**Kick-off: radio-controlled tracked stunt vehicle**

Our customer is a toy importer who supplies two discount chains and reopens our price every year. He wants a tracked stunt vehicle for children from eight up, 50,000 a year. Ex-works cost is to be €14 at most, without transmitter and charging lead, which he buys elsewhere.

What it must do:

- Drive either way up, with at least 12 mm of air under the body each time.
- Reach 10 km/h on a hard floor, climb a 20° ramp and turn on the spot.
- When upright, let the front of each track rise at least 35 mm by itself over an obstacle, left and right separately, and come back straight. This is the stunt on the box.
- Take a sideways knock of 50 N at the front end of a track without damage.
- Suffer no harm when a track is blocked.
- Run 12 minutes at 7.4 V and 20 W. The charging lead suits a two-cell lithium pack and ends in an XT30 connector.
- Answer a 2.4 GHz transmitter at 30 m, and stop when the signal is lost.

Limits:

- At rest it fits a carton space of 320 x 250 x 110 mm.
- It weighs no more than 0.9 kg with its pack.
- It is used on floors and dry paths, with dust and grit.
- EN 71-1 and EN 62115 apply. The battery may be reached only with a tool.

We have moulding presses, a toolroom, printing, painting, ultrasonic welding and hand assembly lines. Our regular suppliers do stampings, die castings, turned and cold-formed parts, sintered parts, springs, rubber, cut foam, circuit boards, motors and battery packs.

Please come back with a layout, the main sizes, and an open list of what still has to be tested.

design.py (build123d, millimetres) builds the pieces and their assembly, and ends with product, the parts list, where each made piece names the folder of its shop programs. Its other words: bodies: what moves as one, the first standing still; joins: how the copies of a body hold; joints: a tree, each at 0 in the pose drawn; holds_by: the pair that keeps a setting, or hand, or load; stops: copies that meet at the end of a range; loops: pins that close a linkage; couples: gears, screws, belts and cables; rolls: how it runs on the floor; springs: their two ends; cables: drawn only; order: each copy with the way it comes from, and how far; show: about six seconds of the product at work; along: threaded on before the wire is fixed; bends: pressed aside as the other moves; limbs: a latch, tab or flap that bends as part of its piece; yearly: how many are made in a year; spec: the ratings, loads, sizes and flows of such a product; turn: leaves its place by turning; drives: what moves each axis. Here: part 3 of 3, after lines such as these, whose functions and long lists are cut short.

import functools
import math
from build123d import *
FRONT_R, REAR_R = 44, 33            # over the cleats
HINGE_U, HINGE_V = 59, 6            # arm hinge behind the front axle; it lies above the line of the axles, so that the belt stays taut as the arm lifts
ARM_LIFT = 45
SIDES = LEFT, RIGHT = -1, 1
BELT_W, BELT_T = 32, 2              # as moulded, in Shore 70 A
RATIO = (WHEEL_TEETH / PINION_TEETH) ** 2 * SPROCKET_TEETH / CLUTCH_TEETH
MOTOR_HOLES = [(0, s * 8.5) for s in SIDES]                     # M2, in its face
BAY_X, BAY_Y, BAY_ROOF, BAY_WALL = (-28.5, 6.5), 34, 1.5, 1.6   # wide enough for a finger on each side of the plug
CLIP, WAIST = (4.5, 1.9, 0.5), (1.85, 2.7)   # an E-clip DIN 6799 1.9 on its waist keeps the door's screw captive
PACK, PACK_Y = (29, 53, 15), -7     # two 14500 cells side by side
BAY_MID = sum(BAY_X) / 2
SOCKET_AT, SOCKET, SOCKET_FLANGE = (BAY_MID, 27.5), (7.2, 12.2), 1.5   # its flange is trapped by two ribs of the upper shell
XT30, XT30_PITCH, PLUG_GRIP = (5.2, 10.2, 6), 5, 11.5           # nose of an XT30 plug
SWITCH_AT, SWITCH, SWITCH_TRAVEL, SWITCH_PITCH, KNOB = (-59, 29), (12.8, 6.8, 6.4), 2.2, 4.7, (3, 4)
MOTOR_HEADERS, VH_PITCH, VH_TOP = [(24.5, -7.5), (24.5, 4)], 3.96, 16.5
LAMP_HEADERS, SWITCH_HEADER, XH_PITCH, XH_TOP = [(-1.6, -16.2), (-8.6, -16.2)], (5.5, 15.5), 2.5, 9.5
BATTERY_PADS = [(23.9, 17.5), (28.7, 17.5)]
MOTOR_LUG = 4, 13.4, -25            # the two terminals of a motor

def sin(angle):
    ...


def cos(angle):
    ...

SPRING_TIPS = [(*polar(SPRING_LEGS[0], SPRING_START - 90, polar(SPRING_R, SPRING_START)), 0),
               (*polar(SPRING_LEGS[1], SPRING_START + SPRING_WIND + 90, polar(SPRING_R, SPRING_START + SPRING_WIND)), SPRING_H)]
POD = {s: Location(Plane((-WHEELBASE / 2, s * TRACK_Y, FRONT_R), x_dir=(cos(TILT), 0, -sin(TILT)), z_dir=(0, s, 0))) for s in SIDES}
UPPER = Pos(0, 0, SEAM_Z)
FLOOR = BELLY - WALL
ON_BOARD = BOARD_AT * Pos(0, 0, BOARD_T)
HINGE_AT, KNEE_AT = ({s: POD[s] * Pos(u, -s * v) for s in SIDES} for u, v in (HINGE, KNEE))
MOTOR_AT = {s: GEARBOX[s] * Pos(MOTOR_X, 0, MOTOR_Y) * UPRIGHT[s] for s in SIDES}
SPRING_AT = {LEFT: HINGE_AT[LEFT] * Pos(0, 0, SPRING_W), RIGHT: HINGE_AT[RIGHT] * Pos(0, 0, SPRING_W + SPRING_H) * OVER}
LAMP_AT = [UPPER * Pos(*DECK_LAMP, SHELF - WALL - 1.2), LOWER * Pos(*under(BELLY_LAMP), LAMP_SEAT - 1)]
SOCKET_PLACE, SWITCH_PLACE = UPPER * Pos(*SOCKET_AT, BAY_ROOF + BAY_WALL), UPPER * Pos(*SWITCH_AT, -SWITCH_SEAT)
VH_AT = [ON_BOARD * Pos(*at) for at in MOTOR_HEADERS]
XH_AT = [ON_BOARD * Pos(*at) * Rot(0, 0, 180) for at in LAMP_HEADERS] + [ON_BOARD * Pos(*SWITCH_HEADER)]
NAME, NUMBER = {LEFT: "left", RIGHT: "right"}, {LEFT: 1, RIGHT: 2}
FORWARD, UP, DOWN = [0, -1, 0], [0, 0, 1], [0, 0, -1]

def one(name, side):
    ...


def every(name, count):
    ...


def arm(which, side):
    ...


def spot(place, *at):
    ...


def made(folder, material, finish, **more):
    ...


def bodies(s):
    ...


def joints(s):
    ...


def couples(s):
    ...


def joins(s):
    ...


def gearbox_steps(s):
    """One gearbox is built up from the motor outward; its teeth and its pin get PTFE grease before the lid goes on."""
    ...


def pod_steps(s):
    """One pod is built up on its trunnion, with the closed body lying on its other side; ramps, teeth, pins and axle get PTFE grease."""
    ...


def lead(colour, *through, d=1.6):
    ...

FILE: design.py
def leads():
    """Every wire, from its terminal to its terminal."""
    body = lambda x, y, z: spot(UPPER, x, y, z)
    rear, front, right, left, wires = [1, 0, 0], [-1, 0, 0], [0, 1, 0], [0, -1, 0], []
    for k, (colour, s) in enumerate((("black", -1), ("red", 1))):
        # pack to its plug, with a loop beside the pack that lets it be lifted out first
        bay = lambda x, y, z: body(BAY_MID + s * x, y, z)
        wires.append(lead(colour, (bay(5.5, PACK_Y + PACK[1] / 2, -4.5), right), (bay(10.8, 25.3, -4), [s, 0, 0]), (bay(16, 20, -3.5), left), (bay(16, 4, -3), left), (bay(16, -2, -8.5), DOWN), (bay(16, 4, -14), right),
                          (bay(16, 18, -14), right), (bay(6, SOCKET_AT[1] + s * XT30_PITCH / 2, -15.8), [-s, 0, 0]), (spot(SOCKET_PLACE, 0, s * XT30_PITCH / 2, -BAY_WALL - PLUG_GRIP), UP), d=1.8))
        # the board's own lead, which ends in the socket
        tag, hole = spot(SOCKET_PLACE, -1, s * XT30_PITCH / 2, 7.2), spot(ON_BOARD, *BATTERY_PADS[1 - k], 0)
        wires.append(lead(colour, (tag, front), (body(hole[0] + 9, 24 + 2.5 * s, 9), [-1, -0.4, -0.3]), (hole, DOWN), d=2))
        # plug to the switch
        start = spot(XH_AT[2], 0, s * XH_PITCH / 2, XH_TOP)
        wires.append(lead("white", (start, UP), (body(start[0] + s, 23, 8 - s), right), (spot(SWITCH_PLACE, s * SWITCH_PITCH / 2, 0, SWITCH[2] + 3.5), DOWN), d=1))
        # plugs to the motors
        for side, header in zip(SIDES, VH_AT):
            start, lug = spot(header, 0, side * s * VH_PITCH / 2, VH_TOP), spot(MOTOR_AT[side], -side * s * MOTOR_LUG[0], MOTOR_LUG[1] - 0.6, MOTOR_LUG[2])
            over = [(body(26, start[1], 15), rear)] * k
            wires.append(lead(("blue", "yellow")[k], (start, UP), (body(start[0] + 4.8, start[1], 13.9), rear), (body(-10, start[1], 11), rear), (body(16, start[1], 13), rear), *over, (lug, [1, -side * k, 0])))
        # plugs to the lamps; the deck lamp's lead lies in a loop, 115 long, and is plugged in while the top is still off
        start = spot(XH_AT[0], 0, -s * XH_PITCH / 2, XH_TOP)
        wires.append(lead(("white", "red")[k], (start, UP), (body(-74, -14 + s, 9), front), (body(-86 + s, -3, 9), right), (body(-86 + s, 8, 9), right), (body(-76, 17 - s, 12), rear), (body(-66, 17 - s, 12), rear),
                          (body(-57 - s, 7, 11), left), (spot(LAMP_AT[0], 1.25 * s, 0.8 * s, -2.2 - 0.8 * s), rear), d=1))
        start = spot(XH_AT[1], 0, -s * XH_PITCH / 2, XH_TOP)
        wires.append(lead(("white", "red")[k], (start, UP), (body(start[0] + 6, -23 + s, 6 + 0.6 * s), [1, -0.9, 0]), (spot(LAMP_AT[1], 1.25 * s, 0, -3.6), DOWN), d=1))
    return wires


GREEN, ORANGE, BLACK, WHITE = "#6fbf2c plastic", "#d9701f plastic", "#1e1e22 plastic", "white plastic"
ACETAL, GLASS_NYLON = "acetal (POM)", "PA6-GF30"
MOTOR_RPM = 20000
MOTOR_NAME = f"brushed DC motor 260, 7.4 V {MOTOR_RPM} rpm, 1.8 A rated, 7.4 A and 24.5 mNm at stall, knurled shaft, with suppression capacitor and PTC"
SWITCH_NAME = "slide switch SS11D10, on-off, 3 A, with detent"
SCREWS = "Clutch screw", "Case screw", "Spigot screw", "Gear cover screw", "Arm screw", "Pod screw", "Body screw", "Deck screw", "Board screw", "Switch screw"

product = {
    "name": "RC tracked stunt vehicle",
    "yearly": 50000,
    "pieces": {
        "Lower shell": made("lower_shell", "ABS", GREEN), "Upper shell": made("upper_shell", "ABS", GREEN), "Deck panel": made("deck_panel", "ABS", ORANGE),
        "Left louvre": made("left_louvre", "ABS", ORANGE), "Right louvre": made("right_louvre", "ABS", ORANGE), "Battery door": made("battery_door", "ABS", GREEN),
        "Battery pad": made("battery_pad", "foam", "black foam"), "Receiver board": made("receiver_board", "FR4", "green"),
        "Belt": made("belt", "TPE", "#303234 rubber"), "Pod cover": made("pod_cover", "ABS", BLACK), "Pod housing": made("pod_housing", "ABS", BLACK),
        "Left outer arm": made("left_outer_arm", "ABS", BLACK), "Left inner arm": made("left_inner_arm", "ABS", BLACK),
        "Right outer arm": made("right_outer_arm", "ABS", BLACK), "Right inner arm": made("right_inner_arm", "ABS", BLACK),
        "Arm spring": made("arm_spring", "spring steel", "steel"), "Front wheel": made("front_wheel", "ABS", BLACK),
        "Knee roller": made("knee_roller", ACETAL, BLACK), "Clutch dog": made("clutch_dog", ACETAL, WHITE),
        "Front axle": made("front_axle", "free-cutting steel 11SMnPb30", "zinc steel"), "Sprocket": made("sprocket", ACETAL, BLACK),
        "Idler gear": made("idler_gear", "PA6", WHITE), "Gear cover": made("gear_cover", "ABS", BLACK), "Clutch hub": made("clutch_hub", "PA6", WHITE),
        "Clutch gear": made("clutch_gear", ACETAL, WHITE), "Clutch spring": made("clutch_spring", "spring steel", "steel"),
        "Gear case": made("gear_case", GLASS_NYLON, BLACK), "Case lid": made("case_lid", GLASS_NYLON, BLACK), "Pinion": made("pinion", ACETAL, WHITE),
        "Compound gear": made("compound_gear", "PA6", WHITE), "Output gear": made("output_gear", ACETAL, WHITE),
        "Output shaft": made("output_shaft", "cold-heading steel C10C", "nickel"),
        "Motor": {"bought": MOTOR_NAME, "material": "steel", "finish": "zinc steel", "grams": 19,
                  "threads": [{"male": False, "d": 2, "pitch": 0.4, "from": [*at, 0], "to": [*at, -3.5]} for at in MOTOR_HOLES]},
        "Motor rotor": {"bought": MOTOR_NAME, "material": "steel", "finish": "steel", "grams": 9}, "Motor screw": {"bought": "ISO7045 M2x4"},
        "Bush": {"bought": "oil-filled sintered bronze bush ISO 2795 4x8x4", "material": "sintered bronze", "finish": "bronze", "grams": 1},
        "Gear pin": {"bought": "ISO2338 2x14"}, "Idler pin": {"bought": "ISO2338 3x12"}, "Hinge pin": {"bought": "ISO2338 3x45"}, "Rear pin": {"bought": "ISO2338 4x45"}, "Roller pin": {"bought": "ISO2338 3x30"},
        **{name: {"bought": "large washer ISO 7093 3.2 x 9 x 0.8", "material": "steel", "finish": "zinc steel", "grams": 0.35} for name in ("Clutch washer", "Switch washer")},
        **{name: {"bought": "TAPPING 2.6x8"} for name in SCREWS},
        "Axle screw": {"bought": "ISO7045 M2.5x6", "finish": "blackened steel"},   # bought with a nylon locking patch
        "Door screw": {"bought": "captive pan head screw M2.5x6, waisted", "material": "steel", "finish": "zinc steel", "grams": 0.45,
                       "threads": [{"male": True, "d": 2.5, "pitch": 0.45, "from": [0, 0, -WAIST[1]], "to": [0, 0, -6]}]},
        "Door clip": {"bought": "DIN6799 1.9"}, "Door insert": {"bought": "INSERT M2.5x4"},
        "Battery": {"bought": "Li-ion battery pack 2S 14500, 7.4 V 600 mAh 25C (15 A), with 20 A protection board and thermistor", "material": "PVC", "finish": "blue plastic", "grams": 40},
        "Battery socket": {"bought": "XT30 panel socket, keyed, 15 A", "material": "PA6", "finish": "yellow plastic", "grams": 1.1},
        "Battery plug": {"bought": "XT30 lead plug with ribbed grip, keyed, 15 A", "material": "PA6", "finish": "yellow plastic", "grams": 1.3},
        "Power switch": {"bought": SWITCH_NAME, "material": "steel", "finish": "steel", "grams": 1.5}, "Switch slider": {"bought": SWITCH_NAME, "material": ACETAL, "finish": BLACK, "grams": 0.2},
        "Lamp": {"bought": "LED 3", "finish": "clear"},
        "Motor header": {"bought": "connector header JST B2P-VH, 10 A", "material": "PA6", "finish": WHITE, "grams": 0.6},
        "Motor plug": {"bought": "connector plug JST VHR-2N, 10 A", "material": "PA6", "finish": WHITE, "grams": 0.7},
        "Board header": {"bought": "connector header JST B2B-XH-A, 3 A", "material": "PA6", "finish": WHITE, "grams": 0.3},
        "Lead plug": {"bought": "connector plug JST XHP-2, 3 A", "material": "PA6", "finish": WHITE, "grams": 0.2},
    },
    "bodies": {"frame": ["Lower shell-1"], **bodies(LEFT), **bodies(RIGHT), "switch slider": ["Switch slider-1"]},
    "joins": joins(LEFT) + joins(RIGHT)
    + [["Battery pad-1", "Battery door-1", "glue"], ["Lamp-1", "Upper shell-1", "glue"], ["Lamp-2", "Lower shell-1", "glue"]]
    + [["Door insert-1", "Lower shell-1", "press"]]   # knurled, and melted in with a hot tip
    + [[h, "Receiver board-1", "solder"] for h in every("Board header", 3) + every("Motor header", 2)]
    # Plugs hold by their contacts and friction catches, and pull out by hand
    + [["Battery plug-1", "Battery socket-1", "press"]] + [[p, h, "press"] for p, h in zip(every("Lead plug", 3) + every("Motor plug", 2), every("Board header", 3) + every("Motor header", 2))],
    "joints": joints(LEFT) + joints(RIGHT)
    + [{"name": "power switch", "type": "slide", "on": "frame", "moves": "switch slider", "at": spot(SWITCH_PLACE, 0, 0, 0), "axis": [1, 0, 0], "range": [0, SWITCH_TRAVEL], "holds_by": ["Switch slider-1", "Power switch-1"]}],
    "stops": [{"joint": f"{NAME[s]} arm lift", "at": at, "between": [arm("outer", s), one("Pod cover", s)]} for s in SIDES for at in (0, ARM_LIFT)]
    + [{"joint": "power switch", "at": at, "between": ["Switch slider-1", "Power switch-1"]} for at in (0, SWITCH_TRAVEL)],
    "couples": couples(LEFT) + couples(RIGHT),
    "springs": [{"copy": one("Arm spring", s), "from": [f"{NAME[s]} arm", spot(SPRING_AT[s], *SPRING_TIPS[0])], "to": ["frame", spot(SPRING_AT[s], *SPRING_TIPS[1])]} for s in SIDES],
    # The belt has no hinge and no pin: it stays wrapped round the rising front wheel, its upper run straight and its lower run bent round the knee roller
    "limbs": [{"name": f"{NAME[s]} belt bight", "of": one("Belt", s), "box": [[-FRONT_R - 1, -FRONT_R - 1, -BELT_W], [HINGE_U, FRONT_R + 1, BELT_W]],
               "at": spot(HINGE_AT[s], 0, 0, 0), "axis": [0, 1, 0], "range": [0, ARM_LIFT]} for s in SIDES],
    "loops": [{"between": [f"{NAME[s]} belt bight", f"{NAME[s]} front wheel"], "at": spot(POD[s], 0, 0, 0), "axis": [0, 1, 0]} for s in SIDES],
    # The arm's tail swings down as the arm lifts, and its roller takes the lower run with it; with the arm down the roller idles just clear of the taut belt.
    "bends": [[one("Belt", s), other] for s in SIDES for other in (one("Knee roller", s), one("Roller pin", s), arm("outer", s), arm("inner", s))],
    # 20000 rpm over 14 : 1 gives 1430 rpm and 14 km/h without load, and over 15 on a fresh pack. Through four greased meshes (80%) the rated torque takes
    # 4.5 mNm and 1.5 A, which leave 2.3 W in the winding; the peak lies just under the slip clutch's setting, and takes 4.2 A.
    "drives": [{"joint": f"{NAME[s]} track", "by": [one("Motor", s), one("Motor rotor", s)], "rated": 0.05, "peak": 0.15, "speed": round(6 * MOTOR_RPM / RATIO, -1)} for s in SIDES],
    # Supply rails
    #   7.4 V, 3 A running, 5 A turning on the spot and 14.8 A as both motors start: pack (15 A), XT30 (15 A), J1, main transistor Q13 (35 A),
    #     resettable fuse F1 (holds 7 A), then both bridges and the regulator
    #   3.3 V, 0.1 A: regulator U2, for the radio controller U1 and the lamps
    # Loads
    #   left and right motor, 7.4 A each at most: transistor bridges Q1 to Q6 and Q7 to Q12 (35 A), plugs J3 and J4 (10 A), blue and yellow leads;
    #     U1 ramps each reversal over 0.3 s, so that it draws no more than a start
    #   deck lamp and belly lamp: outputs of U1, plugs J5 and J6, red leads to the anodes and white ones to ground
    #   stop: the switch, on plug J2 and white leads, carries only the gate current of Q13, which cuts everything;
    #     U1 stops both bridges when the signal is lost or the pack falls to 6 V
    "cables": leads(),
    "order": gearbox_steps(LEFT) + gearbox_steps(RIGHT) + [
        {"group": "board", "steps": [{"put": ["Receiver board-1"]}, {"put": every("Board header", 3) + every("Motor header", 2), "from": UP, "travel": 8}]},
        {"group": "top", "steps": [{"put": ["Upper shell-1"]}, {"put": ["Deck panel-1", "Left louvre-1", "Right louvre-1"], "from": UP, "travel": 16},
                                   {"put": [*every("Deck screw", 3), "Lamp-1"], "from": DOWN, "travel": 28}]},
        {"group": "door", "steps": [{"put": ["Battery door-1"]}, {"put": ["Battery pad-1"], "from": UP, "travel": 8},
                                    {"put": ["Door screw-1"], "from": DOWN, "travel": 12}, {"put": ["Door clip-1"], "from": [-1, 0, 0], "travel": 6}]},
        {"put": ["Lower shell-1"]}, {"put": ["Door insert-1"], "from": DOWN, "travel": 12}, {"put": ["Power switch-1", "Switch slider-1"], "from": UP, "travel": 30},
        {"put": every("Switch washer", 2), "from": UP, "travel": 20}, {"put": every("Switch screw", 2), "from": UP, "travel": 26},
        {"put": ["Battery socket-1", "Lamp-2"], "from": UP, "travel": 28}, {"put": ["@board"], "from": UP, "travel": 20}, {"put": every("Board screw", 2), "from": UP, "travel": 22},
        {"put": ["@left gearbox"], "from": UP, "travel": 40}, {"put": ["@right gearbox"], "from": UP, "travel": 40}, {"put": every("Lead plug", 3) + every("Motor plug", 2), "from": UP, "travel": 14},
        {"put": ["@top"], "from": UP, "travel": 60}, {"put": every("Body screw", 6), "from": DOWN, "travel": 30},
        *pod_steps(LEFT), *pod_steps(RIGHT), {"put": ["Battery plug-1"], "from": DOWN, "travel": 28}, {"put": ["Battery-1"], "from": DOWN, "travel": 25},
        {"put": ["@door"], "turn": {"at": spot(UPPER, BAY_X[0], 0, -FLOOR), "axis": [0, 1, 0], "angle": 12}, "path": [[4.5 * cos(12), 0, -4.5 * sin(12)], [0, 0, -12]]}],
    # The sprockets don't touch the floor: each rolls along the inside of its belt, whose lower run lies on it
    "rolls": {"along": [-1, 0, 0], "wheels": [[f"{NAME[s]} track", one("Sprocket", s)] for s in SIDES]},
    "show": [{"move": {"power switch": SWITCH_TRAVEL}, "light": True, "seconds": 0.5}, {"move": {"roll": 120}, "seconds": 1},
             {"move": {"roll": 180, "right arm lift": ARM_LIFT}, "seconds": 1}, {"move": {"roll": 240, "right arm lift": 0, "left arm lift": ARM_LIFT}, "seconds": 1},
             {"move": {"roll": 300, "left arm lift": 0}, "seconds": 1}, {"move": {"roll": 0}, "seconds": 1.5}],
    "spec": {"size": [281, 222, 88], "grams": 700, "volts": 7.4, "watts": 20, "run_hours": 0.2},
}
